We make radiotherapy machines and sell them through dealers to hospitals that have concrete treatment rooms.
We need a C-arm radiotherapy linear accelerator with a patient couch and X-ray imaging, 400 a year.

1. X-rays of 6 and 10 MV, and electrons. The X-ray source is 1,000 mm from the isocentre, as planning software expects.
2. Fields up to 400 by 400 mm at the isocentre. The outline is shaped in steps of 6 mm or finer over the middle 180 mm, and 12 mm beyond.
3. Beam from any angle round a lying patient, at one turn a minute. The turning axes of gantry, head and couch meet within a 2 mm sphere.
4. At least 350 mm free between head and isocentre, and an isocentre no more than 1,430 mm above the floor.
5. Patients up to 228 kg. The couch surface goes down to 730 mm or lower and up to 1,500 mm. It travels 1,300 mm lengthwise and 220 mm to each side, and turns 85 degrees each way. Staff can free the patient after a power cut.
6. Imaging in the treatment position, with a separate X-ray source and with the treatment beam. Stowed, the machine is at most 2,600 mm wide.
7. Rooms have a floor pit 4.1 by 1.7 m and 310 mm deep, a ceiling at 2,850 mm, 3,800 mm of length for everything but couch and power cabinet, 400 V three-phase at 80 A, and chilled water. The total mass is at most 14 t.
8. IEC 60601-2-1 applies. Leakage one metre from the electron path is at most 0.5% of the isocentre dose.
9. Dealers' engineers must service the head without realigning the beam.
10. This is a premium product; accuracy and uptime come before price. We are a heavy plate and machining shop. We can't work lead, and our vacuum furnace takes work up to 850 mm long.

## Design

**How high the head may stand**

The isocentre height limits everything above the target, because the head must also pass under the patient. Microwaves at 2,856 MHz have a wavelength of 105 mm, so the accelerating cells repeat every 52.5 mm. Twenty-four full cells and four shorter ones, which keep step with the slow electrons from the gun, make a guide about 1.41 m long. Standing upright over the target, it would reach 2.4 m from the gantry axis, and no room in the brief allows that. I lay it flat and bend the beam down with a magnet.

A plain 90° magnet is smaller, but it turns each energy through a different angle. I take a 270° loop through two half-round poles. The beam enters and leaves by the same straight face, so an energy error mostly shifts the spot instead of tilting it. On a 42 mm radius, 6 MeV needs 0.52 T and 10 MeV 0.83 T (momentum over 0.3 times radius). Across the 18 mm gap, 0.83 T takes 11,900 ampere-turns, and two coils of 120 turns at 50 A give 12,000. That leaves next to nothing for the iron, so a higher current, its cooling and its supply must be worked out.

Target, magnet and top shield end 1,260 mm from the gantry axis, and the cover ends at 1,280. I set the isocentre at 1,295. The inverted head then clears the floor by 15 mm and the turntable disc by 12, so the floor must be laid carefully.

The furnace is too short for the guide. I braze it in two halves, the longer about 0.75 m, and seal-weld them under argon. The cooling tubes lie outside the cells, so no joint parts water from vacuum.

**Shaping the beam**

Below the target come a tungsten primary collimator, a carousel with three X-ray stations and an electron foil, the ion chamber, two pairs of jaws, and two banks of 60 leaves. Jaws alone give only rectangles, and cast blocks for each patient cost the hospital labour. The leaves are 2.55 and 5.1 mm apart at 510 mm from the target, which gives 5 and 10 mm at the isocentre. They are wire-eroded tungsten with ground, tapered and stepped faces. Each runs in its own grooves, so none carries its neighbour.

A jaw of 120 by 280 by 80 mm weighs up to 52 kg. With the gantry on its side, its screw holds 510 N plus friction, about 600 N, and the drive gives 850. A leaf bank asks an estimated 800 N of the same drive, which is thin. Weight and friction must be measured on a first bank; above 850 N it needs a slower gearbox.

**Carrying and turning the gantry**

Two 40 mm side plates, 600 mm apart, form the C with a 50 mm back plate. The counterweight between them is seven 80 mm steel slabs and a 40 mm packer: 2.0 t, centred 0.75 m below the axis.

I estimate the gantry at 6.7 t. Even if all of it hung at the isocentre, 2.17 m from the slewing ring, the worst of twelve M16 on the 760 mm circle would carry 63 kN, against a class 8.8 proof load of 91. Preload and fatigue are still to be calculated, since each bolt's load alternates as the gantry turns. The ring seats are milled after welding, since welding would pull them out of true.

A ring gear would need a closely held centre distance on a large weldment. I use a roller chain, and a motor slide that takes up its slack. The gearbox's 400:1 and the chain's 6:1 make one turn a minute at 2,400 rpm. With a 1 m radius of gyration, reaching speed in a second takes 0.7 kN m. Imbalance with the imaging arms out adds about 1 kN m. The drive is rated at 6. Its 10 kN m peak pulls the chain with 21.7 kN and bends the 50 mm pinion shaft with 110 MPa; torsion, keyway and fatigue have yet to be added. A second encoder reads the axis itself, so chain play doesn't enter the reading.

**Imagers that get out of the way**

Fixed imagers would block staff and couch. Three folding arms carry the X-ray tube and two detectors. Each has three parallel joints with hollow actuators, through which the cables run. The links are sand-cast aluminium tubs with screwed lids, because milling such deep hollows from solid at this volume wastes most of the block. The stretched source arm asks an estimated 950 N m of its shoulder, which is rated at 1,000. That is the tightest joint: the arm must be weighed before release, and lightened or given a larger actuator if it asks more.

**A couch that goes low and high**

At its lowest, the lift has 309 mm between base and table for 1,061 mm of travel. A column would need four or more stages. One scissor tier with the same 860 mm links would give half the travel, so I stack two. The price is screw force: with 6.7 kN of patient and couch at 6.7°, the pull is 2 × 6.7 / tan 6.7° = 114 kN before friction. The drive is rated at 130; whether that covers the friction isn't shown. If it doesn't, the lift must stop at the permitted 730 mm, where the pull is 84 kN. The slider's trunnions share it. The lower tier's middle axle bears more, about 86 kN at each end, because the upper tier's thrust adds there: 48 MPa on a 45 by 40 mm bush.

Above the lift, crossed-roller slides move the saddle sideways, and profile rails carry the carbon top lengthwise. The couch turns on a ring in the pit. Beams only 80 mm high and a 25 mm bed leave room there for ring, chain and a 60 mm turn plate.

**What the shop makes**

Frames are cut and welded steel plate, with the bearing seats milled afterwards. Most of the large covers are vacuum-formed flame-retardant ABS, 4 to 4.5 mm thick; 400 sets a year won't pay for injection moulds this size. Forming asks for draft and rounded edges. Shields are steel, since lead is ruled out. We buy klystron, gun, ion chamber, detectors, tube, rings, actuators and power units.

**Cables, assembly and service**

Cables cross the gantry and head bearings in rotary energy chains with plugs at both ends; the gantry's chain also carries the two cooling hoses. Microwaves cross on the gantry axis in a rotary joint.

The base frame is grouted into the pit. The stand is levelled on four jack screws, then come ring, gantry frame, counterweight, beam line and head. Arms, covers and couch follow.

The head's mounting screws are reached through holes in the magnet table and past its front edge once the shields and the bridge over the magnet are off, with the guide and the magnet's yokes left in place. The ion chamber draws out sideways like a drawer. The couch-turn motor lifts out through a floor hatch.

**Check against the brief**

1. Energies: to be tested. The magnet's fringe field does part of the bending, there is no energy slit, and the spread from the single electron foil is not yet calculated. Source distance 1,000 mm: met.
2. Field: missed. The jaws open to 426 mm, but the withdrawn leaves clear only 394. The aluminium plate under them lightly shades everything beyond 372. The round primary cone also cuts the corners at a 500 mm circle. The banks must draw back 8 mm further, to 110 mm from the beam axis (0.2 × 549 mm, the distance from target to the plate's underside), and the head cover must be widened, since only 1 mm would be left beside the leaf motors. Full corners need a 566 mm circle, with larger filters and more shielding: will the buyer accept them cut? Steps: met, 5 mm over 200 mm and 10 beyond.
3. Any angle: met, 185° each way. Speed: met by the gearing. The 2 mm sphere: to be tested.
4. Free space: met, 401 mm under the accessory pins. Isocentre: met, 1,295 mm.
5. Couch travel: met, 660 to 1,721 mm high, 245 mm to each side and 95° each way. The 1,450 mm lengthwise is released only from treatment height. With the heaviest patient fully to one side, I expect the table to move about 1 mm. Carrying 228 kg isn't proven until the lift's friction and the extended top's strength and sag are calculated. Rescue runs on a battery and is to be tested.
6. Imaging: the source reaches 1,000 mm from the isocentre; image quality is to be tested. The detectors have no sideways axis. Stowed width: met, about 2,280 mm.
7. Room: met, with a base 3,660 by 1,474 mm in the 310 mm pit, 2,575 mm of height and 3,700 mm of length from base frame to stand cover. Supply: the two main feeds are 45 and 32 A, so 80 A is tight and must be measured. Chilled water: piped to stand and cabinet, but the flow needed is not yet calculated. Mass: 11 t by assemblies and nearer 12.5 t by adding up pieces. Both are under 14; weigh the first machine.
8. Leakage: I estimate a low average, but narrow streaks of up to 2% along the guide. Those would miss the limit. Steel must be added across each streak: 100 mm, or 0.9 tenth-value layers of 110 mm, for an eightfold cut, since the 2% is a guess. Its room round guide and coil must be checked, and the gantry must then be balanced and weighed again. A survey must settle it before any patient is treated. The rest of the standard is to be tested.
9. Service without realignment: to be tested. The access holes leave guide and yokes in place, but the bridge that ties the yokes together has to come off with the shields. It needs dowels to return to its place, which aren't in the model yet.
10. Lead and furnace limits: met, with steel shields and a longer half guide of about 0.75 m against 0.85. Price: not costed. Uptime and 400 a year: open until wear lives and shop hours are worked out.

**Stray radiation and the short field**

The model that follows was drawn before the changes in points 2, 8 and 9. Points 2 and 8 hold up release: point 8 because patients would get the stray dose, point 2 because the machine can't yet be sold with a 400 mm field.

design.py (build123d, millimetres) builds the pieces and their assembly, and ends with product, the parts list, where each made piece names the folder of its shop programs. Part 1 of 9:

FILE: design.py
"""C-arm radiotherapy linear accelerator with three imaging arms, couch and modulator. The isocentre lies over the origin, the stand toward +Y; the base frame lies in a floor pit."""

from contextlib import contextmanager
from functools import cache
from math import acos, asin, atan2, cos, degrees, pi, radians, sin, sinh, sqrt, tan

from build123d import *


# ---- Beam geometry
ISO = 1295
TARGET_Z = ISO + 1000
HEAD_CLEARANCE = 415

# ---- Formed covers
WALL, CROWN_WALL, SEAM = 4, 4.5, 3
STRIP_X = 290  # the long seams between the middle strips and the side shells
DRUM_X, STAND_X, DRUM_R, DRUM_CORNER, STAND_CORNER, CROWN_R = 480, 520, 1188, 320, 380, 700
FOOT_Y, DRUM_END_Y = 755, 2045
DRUM_SEAM_R, DRUM_SEAM_Y, DRUM_SEAM_Z, WAIST_SEAM_Z = 1192, 980, 660, 1290  # the drum's panels meet the C along the edge of its band
C_Y, C_Z = 530, 1325  # the C curls about a line along X through this point
# Sections of the C: half width of the dished flank at FLANK_R; half width and radius of the crease; slope of the band; radius of the crown
FLANK_R, FLANK_BOW, CREASE_R, HOOD_BLEND, HOOD_R = 650, 48, 36, 140, 1250
HEAD_ROWS = {0: (443, 486, 945, 19, HOOD_R), 265: (447, 491, 943, 19, HOOD_R), C_Y: (456, 505, 937, 19, HOOD_R)}  # by Y
BOW_ROWS = {  # by angle
    90: HEAD_ROWS[C_Y],
    72: (466, 521, 928, 19, 1256),
    54: (473, 533, 922, 18, 1306),
    36: (478, 539, 922, 14, 1430),
    18: (480, 541, 926, 14, 1520),
    0: (480, 541, 932, 14, 1545),
    -18: (478, 541, 938, 14, 1530),
    -36: (471, 538, 948, 15, 1460),
    -54: (454, 527, 962, 18, 1360),
    -72: (428, 508, 970, 24, 1268),
    -90: (400, 484, 972, 31, 1205),
}
THROAT_Y, THROAT_Z, THROAT_R, THROAT_DRAFT, EDGE_R = 350, C_Z, 715, 3, 28
CEILING_Z = THROAT_Z + THROAT_R
NOSE_Y, NOSE_Z, RECESS_Z = -70, 2040, 852
POD_X, POD_TIP, POD_NOSE_R, POD_SEAM = 546, 760, 116, 1  # the caps begin at POD_X
POD_PLAN = ((300, 830), (POD_TIP, 890, 60), (POD_TIP, 1305, 150), (300, 1770))
POD_ROOF, POD_SLOPE, POD_HEADING, POD_EDGE, POD_BLEND = (500, 1000, 1700), 29, -26, 45, 80  # a point of the roof, which falls toward that heading
STAND_Y, STAND_RISE, STAND_SKIRT_Z, STAND_SEAM_Z, STAND_EDGES = (2056, 2940), 50, 100, 2315, (40, 200)
DOOR_PANEL = (2350, 2690, 600, 1950)
COLLIMATOR_TIERS = ((366, 1731, 384, 1864), (392, 1866, 436, 2034))  # radius and height, at the bottom and at the top

POST_D, SPIGOT, NOSE_POST_Z, DRUM_POSTS = 18, 15, 2175, {"side": ((1680, 1930), 600), "corner": ((1560, 1930), 720)}
BALL_D, BALL_STAND, SOCKET_DEPTH, SOCKET_BARB = 8, 14, 9, 0.4  # the shells snap onto ball studs
NOSE_POST_ANGLE, RIB_T, RIB_SCREW_ANGLE, BAR = 20, 10, 10, 30
CROWN_RIBS, BELLY_RIB_Y = ((300, C_Z - ISO + HOOD_R), (1480, DRUM_R), (1850, DRUM_R)), (1275, 1945)
THROAT_LEAD, THROAT_SCREW_X, THROAT_BAR_ANGLES, GUARD_ANGLE, GUARD_WINDOW = 30, 265, (70, 43, 26, -25), 31, (140, 4.5)
GUARD, GUARD_BOLTS = (180, 80, 100), ((-60, -45), (60, -45))  # the laser guard stands on the third bar
THROAT_SEAM = (36.2, 36)  # angles at which the upper panel ends and the lower one begins
GANTRY_BACK_SCREWS, COVER_SHEET = (780, 1500), 6
FACE_Y, FACE_POST_AT, BACK_POST_AT = 2062, (880, 1900, (0, 1150)), (600, 550, (0, 1875))
DOOR_POSTS, ROOF_POST_Y, DOOR_STOP_AT, KICK_SCREW_Y = [(2315, 300), (2315, 2060)], (2330, 2700), (2715, 1300), (2250, 2780)
FOOT_DRAFT, FOOT_EDGE_R, FOOT_BUTTON_AT = 3, 36, (105, 445)
HINGE_D, HINGE_L, HINGE_EYE_L, HINGE_PIN_D, HINGE_LEAF_T = 12, 60, 30, 6, 3
STAND_DOOR_SWING, CABINET_DOOR_SWING = 101.5, 204.5  # until they meet the panel beside them
STAND_HINGE, STAND_HINGE_Z, HINGE_PAD, HINGE_SCREW_ANGLES = (178, 66), (450, 1950), (40, 68, 8), (46, 58)  # radius and angles in the stand's rear corner
DOOR_MAGNET = (25, 7)  # it pulls on a steel washer that is bonded into the door

# ---- Base frame and stand
PIT_DEPTH, BEAM, BEAM_X, BEAM_Y = 310, (200, 80, 10), 400, (-760, 2900)  # the frame is grouted into the pit
BED_Z, BED_T, BED_HALF, TURNTABLE_R, PIT_RING_D, PIT_RING_T = BEAM[1] - PIT_DEPTH, 25, 550, 700, 1474, 12
HATCH_Y, HATCH_SIZE, HATCH_T, CURB_T, HATCH_SCREW_PITCH = 665, 550, 8, 12, 380  # a curb keeps the screed from the couch-turn drive; its lid lies under the floor covering
SOLE_T, SOLE_X, SOLE_Y = 30, 490, (2110, 2880)
STAND_RISER = (BEAM[0], -SOLE_T - BED_Z, BEAM[2])
SOLE_BOLTS = [(x, y) for x in (-250, 0, 250) for y in (2160, 2840)]
JACK_SCREWS = [(x, y) for x in (-380, 380) for y in (2160, 2840)]  # they level the gantry axis; shims then go under the sole
DUCT_AT, DUCT_D = (130, 2790), 110
PLATE_Y, PLATE_T, STAND_TOP_Z, STAND_SIDE_X, STAND_SIDE_T, STAND_BACK_Y = 2220, 60, 2250, 430, 30, 2800
STAND_TOP_T, MAIN_BORE, HUB_D, HUB_T = 20, 640, (700, 820), 95
TANK_AT, TANK_SIZE, SOLENOID_H, RF_OUT = (-170, 2530), (420, 400, 530), 500, (90, 1130)
SOLENOID_D, COLLECTOR_R, LOAD_X, LOAD_D, BUSHING_H, BUSHING_AT = 330, 66, 180, 60, 25, ((150, 175), (180, -160))
COOLER_AT, COOLER_SIZE = (260, 2520), (240, 380, 300)
GUIDE_SECTION, RF_PORT, RF_FLANGE, RF_BOLTS = (76, 38), (72.14, 34.04, 6.5), 114, 92  # WR284
RF_SEAL, SEAL_CORD, SEAL_GROOVE = 90, 3, (4, 2.3)  # O-rings of FKM, squeezed by 23%, keep the SF6 in the waveguide
JOINT_BAR_T, JOINT_Y, JOINT_D, JOINT_NECK_L = 20, (1950, 2420), (90, 100, 106, 112), 40  # chamber, neck, pilot, body; the chamber passes TM01 from 2550 MHz

# ---- Slewing rings: bore, race, outside, height, step, inner and outer bolt circles, bolt, count, angle of the first outer bolt
MAIN_RING, HEAD_RING = (710, 830, 950, 80, 18, 760, 900, 16, 12, 0), (400, 470, 540, 45, 10, 430, 510, 8, 8, 22.5)
RING_COUNTERBORE = 11
PILOT, PILOT_PLAY, SPIGOT_D = 3, 0.1, 730  # the seats are milled after welding, with a rim or spigot that centres each ring
MAIN_CARRIER, HEAD_CARRIER, CARRIER_WALL = (170, 690, 205, (470, 470)), (290, 384, 86, (270, 200)), (4, 12)  # rotary cable carriers: bore, outside, height, bolts; drum and flange
INTERFERENCE = 0.05  # of pressed pins, rods and bushes: twice the tolerance of their H7 holes
SHAFT_PLAY, END_THREAD = 0.04, 20  # f7 shafts run in H7 holes and bushes; M8 screws in their ends keep them in
HUB_PLAY, KEY_PLAY = 0.04, 0.3  # hubs slide onto keyed motor shafts; a set screw or retaining compound holds them there
# ---- Chain drives: pitch, roller, plate thickness, teeth of wheel and pinion, centres, width over the pins; ISO 606 16B-1 and 08B-1
MAIN_CHAIN, HEAD_CHAIN = (25.4, 15.88, 15, 114, 19, 844, 36.1), (12.7, 8.51, 6, 133, 19, 417, 17)
MAIN_HUB, HEAD_HUB = (90, 45, 8, 16), (42, 18, 5, 8)  # diameter, length, set screw and its length
MOTOR_WASHERS = {12: (15, 35, 5), 6: (9, 17, 3)}  # the slot in which a motor slides to tighten its chain, and the thick DIN 6340 washer over it
MAIN_TAKE_UP, HEAD_TAKE_UP = (-4, 26), (-2, 12)  # how far the motor moves toward the wheel and away from it
MOTOR_SLIDE, MOTOR_SLIDE_T, SLIDE_BOLTS = (-150, 150, -120, 140), 20, (250, 110, (0, -10))  # Y leads away from the wheel
MOTOR_PAD, PAD_LUG = 40, (170, 190)
GANTRY_DRIVE_ANGLE, HEAD_DRIVE_ANGLE = -73, 64
# ---- Gearmotors: flange, length, bolt square, bolt, pilot, shaft
GANTRY_MOTOR, TURN_MOTOR = (170, 420, 130, 12, 100, 50), (160, 115, 130, 12, 100, 50)
HEAD_MOTOR, CAROUSEL_MOTOR, SMALL_MOTOR = (90, 230, 70, 6, 50, 20), (60, 128, 46, 5, 30, 12), (60, 115, 46, 5, 30, 12)
JAW_MOTOR, LIFT_MOTOR, SLIDE_MOTOR = (42, 88, 31, 3, 20, 10), (116, 380, 92, 10, 80, 50), (76, 165, 60, 6, 60, 20)

# ---- Gantry frame and beam line
FRAME_X, FRAME_T, BACK_Y, BACK_PLATE_T, FRAME_Z = 300, 40, 1965, 50, (240, 2350)
FRAME_OUT = FRAME_X + FRAME_T
DECK_Z, DECK_T, TABLE_Z, TABLE_T, TABLE_Y, TABLE_BOLT_Y = 2120, 30, 2205, 30, (-225, 250), (-190, 20, 220)
RECESS_Y = 1290
WEIGHT_Y, WEIGHT_Z, WEIGHT_T, WEIGHT_RODS = (1325, 1925), (195, 900), 80, (400, 440, (1625, 580))
TRIM_T, TRIM_WEIGHT, TRIM_BOLTS = 80, (1320, 1930, 310, 548), ((1520, 430), (1730, 430))
SHIELD_T, SHIELD_BOLTS, INNER_SHIELD_T, INNER_SHIELD_BOLT_Y = 80, ((100, 2310), (560, 2310)), 150, (-120, 150)
INNER_SHIELDS, SHIELD_PLAN, SHIELD_SPLIT_X = {"Inner shield": -200, "Motor side shield": 240}, (-290, 290, -242, 215), 60  # X of their bolts; the joint doesn't point at the target
SHIELD_GAP, DRIFT_WAY, MOTOR_NOTCH = 4, 84, (195, 72)  # round the yokes; the width left for drift tube, hoses and leads; for the carousel's motor
COLLAR_X, COLLAR_T, COLLAR_BOLTS, SHIELD_WASHER = 175, 100, (280, 340), (50, 17, 3)  # wide washers spread the load of the bolts
COLLAR_TAIL = (110, 475, 46)  # half width, end, half width of its slot
TOP_SHIELD, TOP_SHIELD_T, TOP_SHIELD_BOLTS = (-55, 55, -120, 80), 40, ((0, -90), (0, -30))
NOSE_BACK_Y, NOSE_X, NOSE_BAR_T, NOSE_BOLTS = -250, 200, 50, ((-70, -290), (0, -310), (70, -290))
GUIDE_Z, GUIDE_Y, CELL_D, CELLS, CAVITY_D = 2335, 320, 130, 23, 80.4  # 2856 MHz; the bores are trimmed at the cold test
CAVITY_L, COUPLING_L, WEB_T = 42, 3.5, 3.5  # a standing wave in the pi/2 mode: accelerating and coupling cavities take turns
CELL_PITCH = CAVITY_L + COUPLING_L + 2 * WEB_T
# Graded cavities keep step with the electrons as they leave the gun at 0.3 c, and gather 37% of them for 6 MeV (8.2 MV/m), 47% for 10 MeV (12.4 MV/m)
BUNCHERS, ANODE_CAVITY_L, ANODE_L = {"Long buncher cell": 32, "Middle buncher cell": 26, "Short buncher cell": 22}, 14, 22
CAVITIES = [("Guide cell", CAVITY_L)] * CELLS + [("Guide coupler", CAVITY_L), *BUNCHERS.items()]  # from the exit toward the gun
GUIDE_L = sum(depth + CELL_PITCH - CAVITY_L for _, depth in CAVITIES) + ANODE_L
COUPLING_SLOT, SLOT_R, TUNER = (24, 8), 26, (8, 21)  # the slots couple by about 3%; a tuner's floor is dimpled after brazing
NEST_D, NEST_H, BRAZE_GAP, EXIT_PLATE_T = 92, 1.5, 0.05, 15
VACUUM_FLANGE, VACUUM_BOLT_CIRCLE, GASKET = (70, 12.7), 58.7, (48.2, 36.8, 2)  # ISO 3669 CF40
COUPLER_Y = GUIDE_Y + CELLS * CELL_PITCH + NEST_H + CAVITY_L / 2
PORT_SEAT_R, PORT_FLOOR_R, PORT_IRIS, PORT_IRIS_R, IRIS_D, DECK_WINDOW = 50, 42, (26, 30, 6.5), 36, 10, (-80, 260, 1485, 1730)
WINDOW_L, PILLBOX = 87, (90, 20, 55, 3)  # diameter, start, end, alumina disc
WATER_D, WATER_X, WATER_STUB, TARGET_WATER, PUMP_PORT_Y = 12, 58.5, 25, (3, -5, 8), 230  # target: bore, Y, height
CRADLE_Y, CRADLE_T, COIL_D, COIL_BOLT_X, CRADLE_BOLT_X = (520, 1400), 20, 230, 88, 60
YOKE_X, YOKE_T, YOKE_Y, YOKE_FEET, YOKE_ARCH, BRIDGE_BOLT_Y = 50, 40, (-165, 45, 125), (-130, 94), (78, 55), (-130, 10)  # Y: front, back of the top, back of the foot
YOKE_TOP = TABLE_Z + TABLE_T + INNER_SHIELD_T + COLLAR_T
BEND_AT, POLE_D, POLE_GAP, POLE_ANGLE, POLE_BOLTS = (-55, 2385), 144, 18, 135, ((30, -35), (30, 35))
BEND_D, BEND_CAN, DRIFT_D, NOZZLE = 168, (16, 10, 8), 30, (14, 4, 0.5)  # can: outside, inside, rim; nozzle: diameter, height over the target, window
BEND_COIL, BEND_COIL_BOLT_CIRCLE = (194, 146, 33), 170
PRIMARY_D, PRIMARY_H, PRIMARY_BOLT_CIRCLE = 130, 72, 154
PRIMARY_CONE, PRIMARY_FLANGE = (42, 18, 48), (176, 12)  # cone: mouth, throat, length
TARGET_W, TARGET_T, TARGET_EARS, TARGET_Y, TARGET_TRAVEL = 24, 12, 40, (-10, 56, 70), 22  # Y: nose, ears, tail; drawn back, it lets the electrons pass
TARGET_GUIDE, TARGET_GUIDE_BOLTS, TARGET_PLAY = (56, 30, 20), [(s * 20, 41) for s in (-1, 1)], 0.1
TARGET_LOOP_X, TARGET_LOOP_R = 44, 40  # each of its hoses rolls in an upright loop beside a yoke
TARGET_MOTOR, TARGET_MOTOR_Y, TARGET_ROD_IN, TARGET_BRACKET, TARGET_BRACKET_BOLT_X = (42, 88, 31, 3, 20, 8), 115, 60, (50, 15), 15
PRIMARY_Z = [TARGET_Z - TARGET_T - TABLE_Z - TABLE_T - drop for drop in (PRIMARY_H, 0)]
CAROUSEL_X, CAROUSEL_R, CAROUSEL_Z, CAROUSEL_T, CAROUSEL_SHOULDER, FILTER_SEAT = 125, 168, 2168, 8, 28, 72
FILTER, FILTER_SPIGOT_D = (78, 62, 4, 1.5, 3), FILTER_SEAT + INTERFERENCE  # outside, cone's foot and tip, rim, spigot; the beam is 61 wide here
FILTER_HEIGHTS = {"Flattening filter": 16, "Steep filter": 20, "Port plate": 0}  # for 6 MV, 10 MV and the unflattened beam
FOIL_T, FOIL_AT, CAROUSEL_KEY_PLAY = 0.3, (CAROUSEL_X, 0), 0.15  # the fourth port spreads the electron beam
BEAM_BORE, HEAD_DUCT_R, HEAD_DUCT_D, ACCESS_D = 152, 168, 44, 15
CHAMBER, CHAMBER_LIP, CHAMBER_FLANGE, CHAMBER_BOLTS = (116, 15, 90), (6, 5), (5, 25), ((-45, -15), (45, -15))  # a drawer on the deck: width, height, foil window
CHAMBER_GUIDE, CHAMBER_GUIDE_BOLTS, CHAMBER_PLAY, CHAMBER_SLOT = (180, 20, 10), ((-70, 13), (70, 13)), 0.1, (136, 50)

# ---- Collimator
TOP_PLATE_Z, TOP_PLATE_T, SPACER_T, FACE_Z, FACE_T = 2022, 12, 28, 1735, 10
BOX_X, BOX_T, BOX_BOLT_Y, LEG_BOLT_Y = 215, 15, (100, 185), 205
BOX_LAP, CORNER_BOLT_Z, BOX_WINDOW, DOWEL, DOWEL_Y = 5, (1780, 1880, 1980), (-170, 170, 1770, 1930), (5, 24), 145
JAW, JAW_FACE_R, JAW_ROD_Y, JAW_SCREW_Y, ROD_D, ROD_BUSH, ROD_WASHER = (120, 280, 80), 160, 120, 80, 20, (24, 25), (24, 8.4, 2)
UPPER_JAW, LOWER_JAW, BANK = (1975, 16, -32, 72), (1889, 20, -8, 90), (1785, 56, -26, 102)  # height; face as drawn, shut, open
LEAF, LEAF_OUT, LEAF_TRAVEL, LEAF_ROD_Z = (150, 69), 30, 76, -12
LEAF_PITCHES, LEAF_FOCUS = [5.1] * 10 + [2.55] * 40 + [5.1] * 10, TARGET_Z - BANK[0]  # 10 and 5 at the isocentre
LEAF_GAP, LEAF_STEP, LEAF_LAP = 0.1, 0.25, 1.5  # a step in each face covers the gap to the next leaf
LEAF_SCREW, LEAF_COLLAR_D, LEAF_NUT_X = (1.6, LEAF_TRAVEL + 16), 2, (-12, -6)  # the nut's ends, from the leaf's tail
RUNNER_H, RUNNER_LAND, RUNNER_PLAY, BANK_RELIEF = 2.5, 1.1, 0.06, 2.5  # a leaf's two runners are this land thinner than its pitch
BANK_Y, CHEEK, BANK_PLATE_Y, BANK_PLATE_T, BANK_SCREW_Y, BANK_ROD_Y, PACK_X = 110, (100, 90, 65), 125, 6, 150, 185, (152, 236)
BANK_BOLTS, PACK_BOLTS = [(x, s * 117.5) for x in (15, 85) for s in (-1, 1)], [(168, s * 60) for s in (-1, 1)]
NUT_D, NUT_L, NUT_FLANGE, NUT_BOLTS = 16, 20, (38, 5), ((0, -14), (0, 14))  # the flange is as narrow as the nut, and passes a slot in the wall
TIER_POST_R, TIER_HOLES = 373, (470, 726)
BEAM_WINDOW, MIRROR_TOP, LAMP_Y, LAMP_BOLTS = 56, 92, (80, 132), ((-36, 110), (36, 110))  # the window is a half width
BEAM_SHIELD, BEAM_SHIELD_BOLTS = (280, 80), (200, 100)
MOUNT_R, MOUNT_T, MOUNT_BOLTS = 275, 15, (380, 330)
MOUNT_PINS, MOUNT_PIN = ((245, 0), (0, 245), (-245, 0)), (16, 20, 8)  # they locate an electron applicator: diameter, length, thread
CATCH, CATCH_CORNER, CATCH_LIP, CATCH_AT, CATCH_BOLTS = (30, 70, 12), 5, (8, 6), (232, 68), ((4, -22), (4, 22))  # its lugs slide in over the lips of four catches
CODE_READER, CODE_READER_AT, READER_BOLTS, READER_DUCT_D = (100, 28, 12), (-85, 203), ((-40, 0), (40, 0)), 9
TRAY, TRAY_RAIL_W, LATCH_D, LATCH_X = (362, 3.2), 36, 12, 100  # the way for a tray 360 square and 3 thick
CROSSHAIR, CROSSHAIR_BOLTS, CROSSHAIR_LINE = (290, 2), 270, (240, 0.15, 0.3)

# ---- Imaging arms
SHOULDER_X, SHOULDER_Y, ARM_Z, JOINT_GAP = 642, 1200, 1285, 13
KV_UPPER, KV_FORE, MV_UPPER, MV_FORE = (570, 195), (560, 172), (520, 172), (480, 172)  # length, height
KV_SPLAY, SOURCE_LEAN = 23, -2  # stowed angles of the links to the gantry axis
MV_SHOULDER, MV_HANG, MV_FOLD = (-10, 1150, 780), 4, 18.3
# Actuators: flange, body, length, output, bore, flange circle and bolt, output circle and bolt
BIG_DRIVE, SMALL_DRIVE = (190, 148, 120, 130, 36, 169, 8, 100, 10), (140, 104, 110, 90, 28, 122, 6, 66, 8)
SHOULDER_DRIVE = (208, 166, *BIG_DRIVE[2:5], 187, *BIG_DRIVE[6:])  # a size up for the side arms: the stretched source arm asks 950 N m
BARREL_RIM, LINK_WALL, LINK_FLOOR, LINK_DRAFT, LID_T, SIDE_LID_T, LID_ROUND = 7, 7, 12, 1.5, 3, 6, 3
LINK_WAISTS = {KV_UPPER: (150, 500), KV_FORE: (130, 400), MV_UPPER: (112, 120), MV_FORE: (112, 120)}  # width, and the radius with which it flows into the barrels
LID_EDGE, SHEAR_SCREWS = 10, ((0.25, 0.42, 0.58, 0.75), (90, 150))  # an upper arm's lid screws: shares of its length, angles round its barrels
LID_BOSS = (13.5, 9.5)  # radius at the floor and at the rim: slim enough for the floor to feed it
ANCHOR_BAR, ANCHOR_Z, ANCHOR_BOLTS = (140, 10, 8), 100, (-60, -20, 20, 60)  # the loom is tied to a bar in the shoulder's barrel
SHELF_T, SHELF_R, FOOT_T, SHOULDER_BOLTS, SHOULDER_DUCT = 20, 107, 25, (170, 360, (1255, 1330)), (1240, 1400)
CAP_POST_AT, BAND_SCREW_Y = [(582 - along * sin(radians(POD_HEADING)), 1342 + along * cos(radians(POD_HEADING))) for along in (0, 36)], (1205, 1230)
STRAP_Z, STRAP_T, STRAP_H, STRAP_EDGE, PIVOT_D, PIVOT_BUSH_D, PIVOT_BUSH_L = 1498, 20, 54, 16, 20, 25, 20
STRAP_SHELF_T, DRUM_BOLT_CIRCLE, HAND_DUCT, BLADES = 15, 150, 95, (130, 220, 250)
PIN_HEAD, ELBOW_DRUM_D = (30, 5), 198
WRIST_R, WRIST_H, WRIST_REACH, WRIST_BOLTS, BACK_T = 70, 70, 86, (100, 34), 10
BEAM_RISE = ISO - ARM_Z + WRIST_H // 2  # focal spot, blades and detector lie this far over the wrists, level with the isocentre
BLADES_AT, TUBE_AT = (-40, BEAM_RISE), (-218, BEAM_RISE)
PANEL, PANEL_DEPTH, PANEL_OFFSET, PANEL_DRAFT, DETECTOR_BOLTS, DETECTOR_T = 566, 122, (185, BEAM_RISE), 2, 440, 52
SOURCE_OUTLINE = ((92, -210, 55), (92, 360, 55), (-85, 360, 75), (-165, 150, 40), (-325, 150, 120), (-325, -210, 135))  # a bulge round the tube, a tower round the oil cooler
SOURCE_DEPTH, SOURCE_DRAFT, TUBE_D, TUBE_BOLT_CIRCLE, TUBE_PADS, TUBE_PAD_V = 290, 3, 130, 160, (70, 150), 20
TUBE_COVER, TUBE_COVER_V = (-320, -152, 354, 265), -33  # outer and inner X, height, length
TUBE_VENT = (25, 140, -40, -29, 5.4)
OIL_COOLER, OIL_COOLER_AT, AIR_INLET_AT, AIR_SLOTS = (110, 130, 200), (0, 235), (-110, -135), (110, 10, 20, 5)  # slots: length, width, pitch, count

# ---- Couch
PLINTH_X, PLINTH_Y, PLINTH_Z, PLINTH_SEAMS, PLINTH_GAP = 304, (-1902, -520), (26, 128), (-1775, -975), 1.5
PLINTH_SCREW_X, PLINTH_SCREW_Y, PLINTH_SCREW_Z = 110, (-1700, -1050, -920), 37
BELLOWS_X, BELLOWS_Y, BELLOWS_TOP, BELLOWS_CORNER, FOLD_DEPTH, FOLDS = 284, (-1884, -850), 556, 105, 25, 7
STACKED_FOLDS, CUFF_H, PLINTH_LIP = 16, 64, (11, 10)  # the cloth is 1340 long; at full lift it spans 1226
TURN_PLATE_T, TURN_SPACER_T, DISC_T, DISC_TOP, DISC_POST_D, DISC_POST_CIRCLES = 60, 15, 6, 3, 40, (1280, 850)
RISER, RISER_DUCT_AT = (-175, 175, -665, -530), (0, -602)
RISER_BOLTS = [(s * x, y) for s in (-1, 1) for x in (65, 148) for y in (-640, -555)]
COUCH_BASE_Z, COUCH_BASE_T = 20, 25
COUCH_FLOOR = COUCH_BASE_Z + COUCH_BASE_T
# Fully lowered with 228 kg on the top, the lift's screw pulls about 114 kN and the lower axle bears 86 kN at each end
SCISSOR_L, SCISSOR_W, SCISSOR_T, SCISSOR_X, SCISSOR_ANGLES = 860, 90, 40, (115, 156), (6.7, 15.65, 47.2)  # lowest, as drawn, highest
# Torsion tubes join the inner links: with the rated patient at full side travel the table rolls 1.5 mrad
SCISSOR_TIE, TIE_REACH, TIE_VENT_D = (180, 60, 8), 240, 6
LUG_T, PIVOT_GAP, THRUST_WASHER = 25, 1, (60, 45.2, 0.98)  # each thrust washer is chosen to fill its gap to 0.02
AXLE_D, AXLE_BUSH_D, AXLE_HEAD, END_WASHER, TABLE_DROP, TRACK_X = 45, 50, (52, 6), (60, 9, 4), 48, SCISSOR_X[1] + SCISSOR_T + PIVOT_GAP
AXLE_SEAT_D = round(AXLE_D - SHAFT_PLAY - INTERFERENCE, 2)
PIVOT_Y, PIVOT_Z, BASE_RIB_X, BASE_RIB_H = -935, 105, SCISSOR_X[0] - PIVOT_GAP - LUG_T, 69
BASE_RIB_JIG = [(PIVOT_Y + y, BASE_RIB_H / 2) for y in (-250, -100, 100, 250)]  # holes for the mill's fixture and the welding jig
SIDE_RIB_X, SIDE_RIB_T, SIDE_RIB_Y = 212, 40, (-1840, -650)
SPAN, RISE = SCISSOR_L * cos(radians(SCISSOR_ANGLES[1])), SCISSOR_L * sin(radians(SCISSOR_ANGLES[1]))
LIFT_RANGE = [round(SPAN - SCISSOR_L * cos(radians(a)), 1) for a in SCISSOR_ANGLES[::2]]
SLIDER_Y, SLIDER_T, LIFT_RAIL_X, LIFT_WALL_Y, LIFT_WALL_T, ROLLER_D, ROLLER_L = PIVOT_Y - SPAN, 76, 92, -1280, 40, 55, 66.8
LIFT_NUT, SLIDE_NUT = (75, 110, 100, 93, 10, 8, 16, 120), (36, 58, 40, 47, 5, 4, 10, 0)  # body, flange, length, bolt circle, bolt, count, flange thickness, length past it
RAIL, RAIL_BLOCK, BLOCK_BOLTS = (23, 22), (48, 80, 36), 35  # ISO 12090-1 size 25
LIFT_RAIL, CROSS_RAIL, LONG_RAIL, RAIL_PITCH, RACK_PITCH = 400, 570, 1690, 60, 125
LIFT_TABLE_Z, DECK_PLATE_T = PIVOT_Z + 2 * RISE + TABLE_DROP, 12
SKIRT_X, SKIRT_Y, SKIRT_TOP, SKIRT_CORNER, SKIRT_DRAFT, GREASE_PORT_Y = 296, (-1900, -785), 650, 100, 1.2, -990
CROSS_RAIL_Y, CROSS_TRAVEL, PINION_AT, PINION_D, CROSS_STOP_Y = (-1788, -897), 245, (0, -1030), 40, -1840
CROSS_BOLT_X = (-255, -15, 15, 255)
RACK_Y, COUCH_DRIVE_AT, COUCH_BOARD_AT, CLAMP_PITCH = PINION_AT[1] + PINION_D / 2 + 10, (-40, -1540), (-40, -1700), 50
COUCH_DUCT_D, CORD_DUCT_D, HAND_DUCT_D = 90, 22, 32
TABLE_DUCT_AT, SADDLE_DUCT_AT, CORD_X, CORD_Y, KEYPAD_Y, KEYPAD_DUCT_X = (-100, -1115), (-60, -1400), 100, -1945, -1020, 248
SADDLE_Z = LIFT_TABLE_Z + DECK_PLATE_T + RAIL_BLOCK[2]
SLIDE_BEAM, SLIDE_BEAM_X, SLIDE_Y, LONG_TRAVEL = (100, 100, 8), 175, (-2503, -805), 1450
SLIDE_Z = SADDLE_Z + DECK_PLATE_T + SLIDE_BEAM[1]
JOURNAL_D, STEADY_BUSH = 16, (20, 25)  # at the lengthwise screw's free end
LONG_SCREW_AT, LONG_WALL_Y, LONG_NUT_Y, LONG_BLOCK_Y = (78, 735), -975, -2445, (-2458, -2305)
CARRIAGE_X, CARRIAGE_Y, CARRIAGE_T, TOP_BOLT_Y, CLAMP_Y = 260, (-2555, -1810), 20, (-2400, -2180, -1950), (-2490, -1860)
RAIL_PAD, RAIL_PAD_SEAT, RAIL_PAD_EDGE = (35, 12), 8, 15  # flat bar; the height of its milled seat; from the rail's middle to its open edge
CARRIAGE_Z = SLIDE_Z + RAIL_PAD_SEAT + RAIL_BLOCK[2]
TOP_X, TOP_Y, TOP_Z, TOP_T, NOTCH_PITCH = 265, (-2665, -515), CARRIAGE_Z + CARRIAGE_T + BAR, 52, 140
SIDE_RAIL = (25, 10)  # EN ISO 19054 equipment rail
SIDE_COVER_X, SIDE_COVER_Y, SIDE_COVER_Z, SIDE_RECESS = (229, 298), (-1945, -780), (653, 798), (-1505, -815, 692, 768)
SIDE_SCREW_Y, PENDANT_AT, RECESS_DEPTH, SCALE_AT = (-1700, -945), (262, -1986), 22, (-2190, 712)
PENDANT_EAR, PENDANT_PEGS = (-1968, -1948), ((-14, 28), (14, 28))  # two pegs on a pendant's back drop into the saddle's ears
# Height over its pegs' seat, Y of its middle, width and thickness
PENDANT_ROWS = ((108, 2, 40, 16), (96, 2, 62, 27), (70, 2, 72, 31), (30, 1, 72, 31), (-15, 0, 64, 30), (-65, -1, 55, 30), (-115, -6, 52, 31), (-165, -17, 52, 31), (-205, -29, 44, 28), (-230, -38, 26, 22))
PENDANT_BOOT = ((-230, -38, 20), (-285, -56, 15))
SADDLE_LEDGE, RECESS_RIB_Y, CONTACT_EDGE, RELEASE_PAD, GRIP_PITCH = (28, 7), (-1265, -1222), (1100, 7, 3), (170, 32, 18), 28
TROUGH_X, TROUGH_BAR, TROUGH_SHEET, TROUGH_PITCH, NECK_W = 144, (10, 20), 3, 280, 9
TROUGH_Z = SLIDE_Z + TROUGH_BAR[1]
TAIL_BOX_L, BEAM_END_H, BEAM_END_T, LID_HOLE_D = 30, 128, 8, 5.5  # the long lids' holes leave room for their screws' scatter
GUARD_Y, GUARD_Z, GUARD_T, GUARD_STRIP_H, GUARD_SCREWS = (-2495, -2005), (738, 802), 2, 24, [(-2450 + 58 * k, 750) for k in range(8)]

# ---- Modulator cabinet
CABINET_AT, CABINET, CABINET_SHEET, CABINET_POST, CABINET_FLOOR_T = (2675, 2830, 115), (1120, 790, 1635), 2, 60, 10
CABINET_TUBE = (CABINET_POST, CABINET_POST, 5)
DOOR_SPLIT, DOOR_RETURN, DOOR_STAND, DOOR_BEND, CABINET_SHELF_Z = 955, 16, 2, 3, 900
CABINET_FEET, FOOT_STUD_L, CABINET_DUCT_AT, CABINET_EARTH_AT = (940, 610), 28, (270, 300), (100, 120)
CABINET_STOP_AT, CABINET_SWITCH_AT, MULLION_W = (270, 860), (70, 510), 60
LOUVRES, LOUVRE_PITCH = 26, 30
CABINET_HINGES, HINGE_STAND_OFF = {"Upper cabinet door": (1, (1120, 1470)), "Lower cabinet door": (-1, (200, 750))}, 6.5  # side and heights
DOOR_CATCH, SHELF_CATCH_X = (40, 24, 12), -80

# ---- Electrics and other bought units
TURN_MOTOR_TAIL, RAIL_SEAT, GUN_L, GUN_NECK_R, COOLER_PORTS = 220, 13, 150, 19, ((100, 160), (-100, 160))
BOARD, BOARD_HOLES, STANDOFF_H = (100, 70, 1.6), (90, 60), 10
SUPPLY, DRIVE, ION_PUMP, GENERATOR, SOCKET_H = (200, 120, 100), (100, 160, 60), (110, 120, 150), (440, 110, 250), 10
ELECTROMETER, ELECTROMETER_AT = (160, 100, 50), (-170, 1755)
BOARD_PORTS = [(u, v) for v in (-24, 24) for u in (-26, 0, 26)]
STUD_D, STUD_L, EARTH_LUG, EARTH_STEP = 6, 16, (13, 14), 80
PANEL_EARTHS = {"Cabinet side": (-290, 1), "Cabinet back": (100, 1), "Upper cabinet door": (-470, 1), "Lower cabinet door": (440, -1), "Cabinet switch panel": (-160, -1)}  # along the panel; above or below the shelf
STAND_EARTH_AT, GANTRY_EARTH_AT, COUCH_EARTH_AT = ((-70, 1960), (-10, 1960), (50, 1960)), (-20, 1700), (-20, -720)
FAN, FAN_BOLTS, FAN_AT = (180, 65, 6), 152, (220, 725)  # frame, depth, flange
TRANSFORMER, PULSE_NETWORK, THYRATRON, DISTRIBUTION = (440, 520, 620), (620, 420, 480), (200, 200, 420), (380, 300, 700)
CONTROL_BOX, BREAKER_BOX, DUMP_RELAY, EARTHING_STICK = (200, 160, 100), (210, 160, 100), (120, 100, 200), (280, 50, 40)
SWITCH, SWITCH_BOLTS, STAND_SWITCH_Z, DOOR_SWITCH_Z, SIDE_SWITCH_Z = (100, 40, 30, 20), [(u, v) for u in (-90, -30) for v in (-15, 15)], 1000, (480, 1200), 1400  # with the plunger; X = 0 is its tip


# ======== Shared features ========
LOW = (Align.CENTER, Align.CENTER, Align.MIN)
HIGH = (Align.CENTER, Align.CENTER, Align.MAX)
X, Y, Z = Vector(1, 0, 0), Vector(0, 1, 0), Vector(0, 0, 1)
SIDES = (-1, 1)


def frame(origin, z_dir=Z, x_dir=None):
    """A place whose Z points along z_dir."""
    return Location(Plane(origin, x_dir=x_dir, z_dir=z_dir))


def polar(radius, angle, centre=(0, 0)):
    return centre[0] + radius * cos(radians(angle)), centre[1] + radius * sin(radians(angle))


def bolt_circle(diameter, count, start=0, centre=(0, 0)):
    return [polar(diameter / 2, start + 360 * k / count, centre) for k in range(count)]


def corners(width, height, centre=(0, 0)):
    return [(centre[0] + i * width / 2, centre[1] + j * height / 2) for i in SIDES for j in SIDES]


def block(x0, x1, y0, y1, z0, z1, mode=Mode.ADD):
    with Locations(((x0 + x1) / 2, (y0 + y1) / 2, (z0 + z1) / 2)):
        Box(abs(x1 - x0), abs(y1 - y0), abs(z1 - z0), mode=mode)


def boss(diameter, z0, z1, points=((0, 0),), mode=Mode.ADD):
    with Locations(*[(x, y, min(z0, z1)) for x, y in points]):
        Cylinder(diameter / 2, abs(z1 - z0), align=LOW, mode=mode)


def bore(diameter, z0, z1, points=((0, 0),)):
    boss(diameter, z0, z1, points, Mode.SUBTRACT)


def blind_holes(places, diameter, depth):
    """Holes that run in along -Z of each place."""
    with Locations(*places):
        Cylinder(diameter / 2, depth, align=HIGH, mode=Mode.SUBTRACT)


def drilled(places, diameter, depth):
    """Blind holes that end in the drill's point."""
    blind_holes(places, diameter, depth)
    with Locations(*[at * level(-depth) for at in places]):
        Cone(0, diameter / 2, 0.3 * diameter, align=HIGH, mode=Mode.SUBTRACT)


def holes(diameter, points=((0, 0),)):
    with Locations(*points):
        Circle(diameter / 2, mode=Mode.SUBTRACT)


def panel(u0, u1, v0, v1, radius=0, mode=Mode.ADD):
    with Locations(((u0 + u1) / 2, (v0 + v1) / 2)):
        if radius:
            RectangleRounded(abs(u1 - u0), abs(v1 - v0), radius, mode=mode)
        else:
            Rectangle(abs(u1 - u0), abs(v1 - v0), mode=mode)


def window(u0, u1, v0, v1, radius=0):
    panel(u0, u1, v0, v1, radius, Mode.SUBTRACT)


def outline(*points, inset=0):
    """A polygon through (u, v) or (u, v, corner radius), drawn inset inside these."""
    if sum(a[0] * b[1] - a[1] * b[0] for a, b in zip(points, points[1:] + points[:1])) < 0:
        points = points[::-1]
    with BuildSketch() as sketch:
        Polygon(*[p[:2] for p in points], align=None)
        for u, v, radius in (p for p in points if len(p) == 3):
            fillet(sketch.vertices().sort_by_distance((u, v, 0))[0], radius)
        if inset:
            offset(amount=-inset, kind=Kind.INTERSECTION)
    return sketch.sketch


def tub(points, depth, draft, edge, wall=0, run_out=0):
    """A drafted body on the outline through points, from its rim at Z = 0 up to its rounded floor; with wall, the room inside it."""
    slope = tan(radians(draft))
    inset = wall / cos(radians(draft))
    with BuildPart() as body:
        loft([Pos(0, 0, z) * outline(*points, inset=inset + z * slope).face() for z in (-run_out, depth - wall)], ruled=True)
        fillet(body.faces().sort_by(Axis.Z)[-1].edges(), edge - wall)
    return body.part


def cover(skin, box, wall=WALL):
    """The wall of a skin, trimmed to a box."""
    with BuildPart() as room:
        add(skin(wall))
        block(*(v + way * 10 for v, way in zip(box, SIDES * 3)), mode=Mode.INTERSECT)
    with BuildPart() as shell:
        add(skin(0))
        block(*box, mode=Mode.INTERSECT)
        add(room.part, mode=Mode.SUBTRACT)
    return shell.part


def level(z):
    return Pos(0, 0, z)


def facing(y, z=0):
    """The place of a plate drawn in X and Z, which grows from y toward the couch."""
    return frame((0, y, z), -Y, X)


def beside(x):
    """The place of a plate drawn in Y and Z, which grows from x to the right."""
    return frame((x, 0, 0), X, Y)


def pair(x, thickness):
    """Two such plates, with their inner faces x to each side."""
    return [beside(-x - thickness), beside(x)]


FLIP = Rot(180, 0, 0)


def on_top(place, points, z=0):
    return [place * Pos(u, v, z) for u, v in points]


def from_below(place, points, z=0):
    return [place * Pos(u, v, z) * FLIP for u, v in points]


def axis_of(place):
    return Plane(place).z_dir


def edge_holes(points, thickness):
    """Places in the edge of a plate, from (u, v, angle of the edge's normal)."""
    return [frame((u, v, thickness / 2), (*polar(1, angle), 0), Z) for u, v, angle in points]


CLEAR = {3: 3.4, 4: 4.5, 5: 5.5, 6: 6.6, 8: 9, 10: 11, 12: 13.5, 16: 17.5, 20: 22}


def countersinks(places, size, depth):
    with Locations(*places):
        Cylinder(CLEAR[size] / 2, depth, align=HIGH, mode=Mode.SUBTRACT)
        Cone(0.2 * size, 1.12 * size, 0.92 * size, align=HIGH, mode=Mode.SUBTRACT)


def pierced(shell, places, diameter=CLEAR[5]):
    """A cover with a hole along Z of each place on its outside."""
    with BuildPart() as part:
        add(shell)
        blind_holes([at * level(3) for at in places], diameter, WALL + 6)
    return part.part


def sunk(shell, places, size=5):
    """The same for flush screws."""
    with BuildPart() as part:
        add(shell)
        countersinks(places, size, WALL + 3)
    return part.part


def ring(outside, inside, height):
    with BuildPart() as part:
        boss(outside, 0, height)
        bore(inside, 0, height)
    return part.part


def box_tube(section, length):
    width, height, wall = section
    with BuildPart() as part:
        with BuildSketch():
            RectangleRounded(width, height, 2 * wall)
            RectangleRounded(width - 2 * wall, height - 2 * wall, wall, mode=Mode.SUBTRACT)
        extrude(amount=length)
    return part.part


def post_end(length, mitre=0):
    return level(length) * Rot(0, mitre, 0)


def post(length, mitre=0, spigot=SPIGOT):
    """A cover post: round bar that is welded into a drilled socket, with an M5 hole square to its end."""
    with BuildPart() as part:
        boss(POST_D, -spigot, length + POST_D)
        split(bisect_by=Plane(post_end(length, mitre)), keep=Keep.BOTTOM)
        blind_holes([post_end(length, mitre)], 5, 12)
    return part.part


def key_size(shaft):
    """Width of the DIN 6885 key, and how far its way reaches from the axis."""
    width, depth = {12: (4, 1.8), 20: (6, 2.8), 50: (14, 3.8)}[shaft]
    return width, shaft / 2 + depth


def keyed_bore(shaft, z0, z1, play=0):
    width, reach = key_size(shaft)
    bore(shaft, z0, z1)
    block(0, reach, -(width + play) / 2, (width + play) / 2, z0, z1, Mode.SUBTRACT)


def motor_holes(motor, centre):
    holes(motor[4] + 1, [centre])
    holes(CLEAR[motor[3]], corners(motor[2], motor[2], centre))


def slots(width, points, travel, angle=90):
    with Locations(*[polar(sum(travel) / 2, angle, p) for p in points]):
        SlotCenterToCenter(travel[1] - travel[0], width, rotation=angle, mode=Mode.SUBTRACT)


def seat_sizes(slew):
    return slew[2] + PILOT_PLAY, slew[1] - 10


def bearing_seat(slew, face):
    """The sunk track for an outer ring, in the face that Z of its place leaves."""
    add(face * level(-PILOT) * ring(*seat_sizes(slew), PILOT), mode=Mode.SUBTRACT)


def carrier_bolts(carrier):
    return corners(*carrier[3])


def inner_bolts(slew):
    return bolt_circle(slew[5], slew[8], 180 / slew[8])


def outer_bolts(slew):
    return bolt_circle(slew[6], *slew[8:])


def unit_sockets(size):
    rows = min(5, size[1] // 32)
    columns = (0.05, 0.3, -0.2) if size == BREAKER_BOX else (0.05, 0.3)
    return [(size[0] * u, size[1] * 0.14 * (k - (rows - 1) / 2)) for u in columns for k in range(rows)]


def unit_screw(size):
    return (8, 16) if size[2] > 260 else (5, 12)


def unit_bolts(size, centre=(0, 0)):
    """The holes in the feet of a boxed unit."""
    return corners(size[0] + 20, size[1] - 30, centre)


# ======== Skins: each gives the outside, or with wall the face that lies on the forming tool ========
def drum_section(inset=0, floor=None):
    """The crowned section of the drum about the gantry axis; the stand's is wider, and runs straight down to floor."""
    half, corner = (DRUM_X, DRUM_CORNER) if floor is None else (STAND_X, STAND_CORNER)
    with BuildSketch() as sketch:
        panel(-half, half, DRUM_R - CROWN_R, DRUM_R + 1)
        with Locations((0, DRUM_R - CROWN_R)):
            Circle(CROWN_R, mode=Mode.INTERSECT)
        panel(-half, half, floor or 0, DRUM_R - CROWN_R)
        fillet(sketch.vertices().group_by(Axis.Y)[-1], corner)
        if floor is None:
            mirror(about=Plane.XZ)
        if inset:
            offset(amount=-inset, kind=Kind.INTERSECTION)
    return sketch.sketch


def across(y):
    """The plane square to the gantry axis at y, seen from the couch."""
    return Plane((0, y, ISO), x_dir=X, z_dir=-Y)


def c_section(row, wall):
    """Two bowed flanks, the bands that lean in from their creases, and the crown."""
    flank, crease, radius, slope, crown = row
    foot = (flank - FLANK_BOW - (crease - flank) * (FLANK_R - 100) / (radius - FLANK_R), 100)
    bow, band = Edge.make_three_point_arc(foot, (flank, FLANK_R), (crease, radius)), Vector(polar(1, 90 + slope))
    corner = bow @ 1 + Z.cross(bow % 1 + band) * wall / (1 + band.dot(bow % 1))
    start, middle = (bow @ t + Z.cross(bow % t) * wall for t in (0, 0.5))
    top = corner + band * (crown + 50 - radius) / band.Y
    with BuildSketch() as dome:
        with Locations((0, crown - CROWN_R)):
            Circle(CROWN_R - wall)
        panel(-600, 600, 0, crown - CROWN_R)
    with BuildSketch() as sketch:
        with BuildLine():
            ThreePointArc(start, middle, corner)
            Polyline(corner, top, (0, top.Y), (0, start.Y), start)
        make_face()
        mirror(about=Plane.YZ)
        add(dome.sketch, mode=Mode.INTERSECT)
        fillet(sketch.vertices().group_by(Axis.Y)[-1], HOOD_BLEND - wall)
        fillet([v for v in sketch.vertices() if abs(v.Y - corner.Y) < 0.01], CREASE_R - wall)
    return sketch.sketch.face()


def nose_skin(wall):
    with BuildPart() as body:
        with BuildSketch(Plane(facing(0, C_Z))):
            add(c_section(HEAD_ROWS[0], wall))
            window(-600, 0, 0, 2 * HOOD_R)
        revolve(axis=Axis((0, 0, 0), -Z), revolution_arc=180)
    return body.part


@cache
def c_hull(wall):
    """The C from its round nose to its foot, before the throat is hollowed."""
    with BuildPart() as body:
        add(nose_skin(wall))
        loft([facing(y, C_Z) * c_section(row, wall) for y, row in HEAD_ROWS.items()])
        loft([facing(C_Y, C_Z) * Rot(angle - 90, 0, 0) * c_section(row, wall) for angle, row in BOW_ROWS.items()])
    return body.part


def with_drum(skin, wall):
    """The drum runs in under the band."""
    with BuildPart() as body:
        extrude(across(FOOT_Y + 50 + wall) * drum_section(wall).face(), DRUM_END_Y - FOOT_Y, dir=Y)
        fillet(body.faces().sort_by(Axis.Y)[0].edges(), 60 - wall)
        with Locations(beside(0)):
            bore(2000, -600, 600, [(C_Y, C_Z)])
        add(skin(wall))
    return body.part


@cache
def gantry_hull(wall):
    return with_drum(c_hull, wall)


def throat_section(grow):
    with BuildSketch() as sketch:
        with Locations((THROAT_Y, THROAT_Z)):
            Circle(THROAT_R + grow)
        panel(-800, THROAT_Y, THROAT_Z - THROAT_R - grow, CEILING_Z + grow)
    return sketch.sketch


FOOT_FACE = Pos(STRIP_X - 35, FOOT_Y) * Rot(0, 0, FOOT_DRAFT) * facing(0)
FOOT_BUTTON = FOOT_FACE * Pos(*FOOT_BUTTON_AT)


CAP_MID = ARM_Z + JOINT_GAP + SHELF_T / 2

def pod_roof(way=1):
    """The sloping top of the right shoulder's pod, or its underside."""
    x, y, z = POD_ROOF
    return Plane((x, y, CAP_MID + way * (z - CAP_MID)), z_dir=(*polar(sin(radians(POD_SLOPE)), POD_HEADING), way * cos(radians(POD_SLOPE))))


def pod_body(wall):
    with BuildPart() as pod:
        extrude(level(CAP_MID) * outline(*POD_PLAN, inset=wall).face(), 800, both=True)
        for way in SIDES:
            split(bisect_by=pod_roof(way).offset(-wall), keep=Keep.BOTTOM)
        fillet([e for e in pod.edges() if abs((e % 0.5).Z) < 0.9 and (e @ 0.5).X > POD_PLAN[0][0] + 20], POD_EDGE - wall)
    return pod.part


def throat_room(wall):
    """The hollow of the C; its cheek runs on outward and curls back as the nose of the pod."""
    knee = SHOULDER_X + POD_NOSE_R / 2
    cheek = [(x, THROAT_R + (x - STRIP_X) * tan(radians(THROAT_DRAFT))) for x in (200, knee)]
    end = polar(300, 55, cheek[1])
    section = facing(THROAT_Y, THROAT_Z) * outline((200, 100), cheek[0], (*cheek[1], POD_NOSE_R), end, (end[0], 100), inset=-wall).face()
    with BuildPart() as room:
        revolve(section, Axis((0, THROAT_Y, THROAT_Z), -X), 180)
        extrude(section, 1200, dir=-Y)
    return room.part


@cache
def flank_skin(wall):
    """The right side of the C, with the pod that flows out of it."""
    with BuildPart() as front:
        add(throat_room(wall))
        with Locations(FOOT_FACE * level(-wall)):
            block(-40, 280, 0, ISO, 0, 400)
        face = Plane(FOOT_FACE * level(-wall))
        fillet([e for e in front.edges(Select.NEW) if abs(face.to_local_coords(e @ 0.5).Z) < 0.01], FOOT_EDGE_R - wall)
    mouth = front.part.shell()
    with BuildPart() as body:
        add(c_hull(wall))
        split(bisect_by=Plane.YZ.offset(STRIP_X - 30))
        add(pod_body(wall))
        fillet(body.edges(Select.NEW), POD_BLEND + wall)
        add(front.part, mode=Mode.SUBTRACT)
        rim = [e for f in body.faces() if all(mouth.distance_to(e @ 0.5) < 0.01 for e in f.edges()) for e in f.edges()]
        fillet([e for e in rim if rim.count(e) == 1 and (e @ 0.5).X > STRIP_X - 29], EDGE_R - wall)
    return body.part


@cache
def side_skin(wall):
    return with_drum(flank_skin, wall)


@cache
def drum_skin(wall):
    with BuildPart() as body:
        extrude(across(FOOT_Y) * drum_section(wall).face(), DRUM_END_Y + 100 - FOOT_Y, dir=Y)
    return body.part


@cache
def stand_skin(wall):
    y0, y1, z0, z1 = DOOR_PANEL
    recess = tub([(y0, z0, 50), (y1, z0, 50), (y1, z1, 50), (y0, z1, 50)], 9, 55, 8, -wall, 3)
    with BuildPart() as body:
        extrude(Pos(0, 0, STAND_RISE) * (across(STAND_Y[0] + wall) * drum_section(wall, -ISO - STAND_RISE).face()), STAND_Y[1] - STAND_Y[0] - 2 * wall, dir=Y)
        for end, radius in zip((0, -1), STAND_EDGES):
            fillet([e for e in body.faces().sort_by(Axis.Y)[end].edges() if (e @ 0.5).Z > 50], radius - wall)
        add(frame((STAND_X, y0 + y1, 0), -X, -Y) * recess, mode=Mode.SUBTRACT)
        fillet(body.faces().sort_by(Axis.X)[-1].inner_wires()[0].edges(), 12 - wall)
    return body.part


def tier_skin(tier, wall):
    r0, z0, r1, z1 = COLLIMATOR_TIERS[tier]
    top = r1 + 30 * (r1 - r0) / (z1 - z0)
    with BuildPart() as body:
        with BuildSketch(Plane.XZ):
            add(outline((-r0, z0, 10), (r0, z0, 10), (top, z1 + 30), (-top, z1 + 30), inset=wall))
            split(bisect_by=Plane.YZ)
        revolve(axis=Axis.Z)
    return body.part


def lower_tier_skin(wall):
    return tier_skin(0, wall)


def upper_tier_skin(wall):
    return tier_skin(1, wall)


def rim_size(size, draft):
    """The outside of a drafted cover whose rim slips over a back plate of this size."""
    return size + 2 * (WALL + 0.1 + BACK_T * tan(radians(draft)))


def square(size, radius):
    return [(u * size / 2, v * size / 2, radius) for u, v in ((-1, -1), (1, -1), (1, 1), (-1, 1))]


@cache
def panel_skin(wall):
    field = tub(square(PANEL - 70, 24), 4, 60, 6, -wall, 3)
    with BuildPart() as body:
        add(tub(square(rim_size(PANEL, PANEL_DRAFT), 26), PANEL_DEPTH, PANEL_DRAFT, 14, wall, 40))
        add(level(PANEL_DEPTH) * FLIP * field, mode=Mode.SUBTRACT)
        fillet(body.faces().sort_by(Axis.Z)[-1].inner_wires()[0].edges(), 10 - wall)
    return body.part


@cache
def imager_skin(wall):
    """The MV panel's cover, which closes the recess in the gantry's foot."""
    slope = tan(radians(PANEL_DRAFT))
    sections = []
    for y in (FOOT_Y + wall, FOOT_Y + PANEL_DEPTH + 40):
        inset = wall + (FOOT_Y + PANEL_DEPTH - y) * slope
        with BuildSketch(across(y)) as section:
            with Locations((0, CROWN_R - DRUM_R)):
                Circle(CROWN_R - inset)
                Rectangle(rim_size(PANEL, PANEL_DRAFT) - 2 * inset, 2 * DRUM_R, mode=Mode.INTERSECT)
        sections.append(section.sketch.face())
    with BuildPart() as body:
        loft(sections, ruled=True)
        extrude(Plane.YZ * throat_section(wall).face(), 500, both=True, mode=Mode.SUBTRACT)
        fillet([e for e in body.edges() if (e @ 0.5).Y < FOOT_Y + PANEL_DEPTH + 39], 12 - wall)
    return body.part


@cache
def source_skin(wall):
    return tub(SOURCE_OUTLINE, SOURCE_DEPTH, SOURCE_DRAFT, 36, wall, 40)


@cache
def tube_skin(wall):
    """Over the tail of the X-ray tube: U runs back from the source's plate."""
    outer, inner, height, length = TUBE_COVER
    return tub([(-200, -height / 2, 110), (length, -height / 2, 110), (length, height / 2, 110), (-200, height / 2, 110)], inner - outer, 3, 95, wall, 40)


def plinth_outline():
    y0, y1 = PLINTH_Y
    right = [(PLINTH_X, y0, 125), (PLINTH_X, y1 - 260, 500), (PLINTH_X - 85, y1, 90)]
    return right + [(-x, y, r) for x, y, r in right[::-1]]


@cache
def plinth_skin(wall):
    """A lip rises round the foot of the bellows."""
    (grow, rise), height = PLINTH_LIP, PLINTH_Z[1] - PLINTH_Z[0]
    with BuildPart() as body:
        add(tub(plinth_outline(), height - rise, 2, 14, wall, 40))
        add(level(height - 3 * rise) * tub(bellows_outline(grow), 3 * rise, 5, 14, wall, 3))
    return body.part


def bellows_outline(grow=0):
    return [(s * (BELLOWS_X + grow), y + way * grow, BELLOWS_CORNER + grow) for s, way, y in zip((-1, 1, 1, -1), sorted(SIDES * 2), sorted(BELLOWS_Y * 2))]


def skirt_outline():
    return [(s * SKIRT_X, y, SKIRT_CORNER) for s, y in zip((-1, 1, 1, -1), sorted(SKIRT_Y * 2))]


@cache
def skirt_skin(wall):
    return tub(skirt_outline(), SKIRT_TOP - BELLOWS_TOP + 30, SKIRT_DRAFT, 16, wall, 40)


@cache
def side_cover_skin(wall):
    """The right cover of the couch's saddle, drawn in Y and Z."""
    (y0, y1), (z0, z1), (u0, u1, v0, v1) = SIDE_COVER_Y, SIDE_COVER_Z, SIDE_RECESS
    depth = SIDE_COVER_X[1] - SIDE_COVER_X[0]
    recesses = [tub([(a, v0, 14), (b, v0, 14), (b, v1, 14), (a, v1, 14)], RECESS_DEPTH, 12, 5, -wall, 3) for a, b in ((u0, RECESS_RIB_Y[0]), (RECESS_RIB_Y[1], u1))]
    with BuildPart() as body:
        add(tub([(y0, z0 - 80, 30), (y1, z0 - 80, 30), (y1, z1, 30), (y0, z1, 30)], depth, 2, 18, wall, 40))
        add([Pos(0, v0 + v1, depth) * FLIP * recess for recess in recesses], mode=Mode.SUBTRACT)
        fillet([edge for wire in body.faces().sort_by(Axis.Z)[-1].inner_wires() for edge in wire.edges()], 7 - wall)
        low, high = z1 - 1 - SADDLE_LEDGE[0], z1 - 1
        add(tub([(y0 + 16, low, 13), (y1 - 16, low, 13), (y1 - 16, high, 13), (y0 + 16, high, 13)], depth + SADDLE_LEDGE[1], 2, 9, wall))
    return body.part


# ======== Covers ========
EDGE, FAR = STRIP_X + SEAM / 2, 3000
DRUM_POST_L = DRUM_X - WALL - SOCKET_DEPTH - BALL_STAND - FRAME_OUT
POST_LENGTHS = {"Drum post": DRUM_POST_L, "Wall post": PLATE_Y - FACE_Y}
SHELL_POSTS = {  # kind, and the Y and angle of the ray on which it stands
    "upper": (("Drum post", 330, 90), ("Drum post", C_Y, 66), ("Wall post", C_Y, 42)),
    "lower": (("Wall post", C_Y, -48), ("Drum post", C_Y, -50), ("Drum post", C_Y, -66)),
}
SHELL_SPANS = {"upper": (WAIST_SEAM_Z, FAR), "lower": (0, WAIST_SEAM_Z - POD_SEAM)}
CORNER_SPANS = {"upper": (ISO + DRUM_SEAM_Z, FAR), "lower": (0, ISO - DRUM_SEAM_Z)}
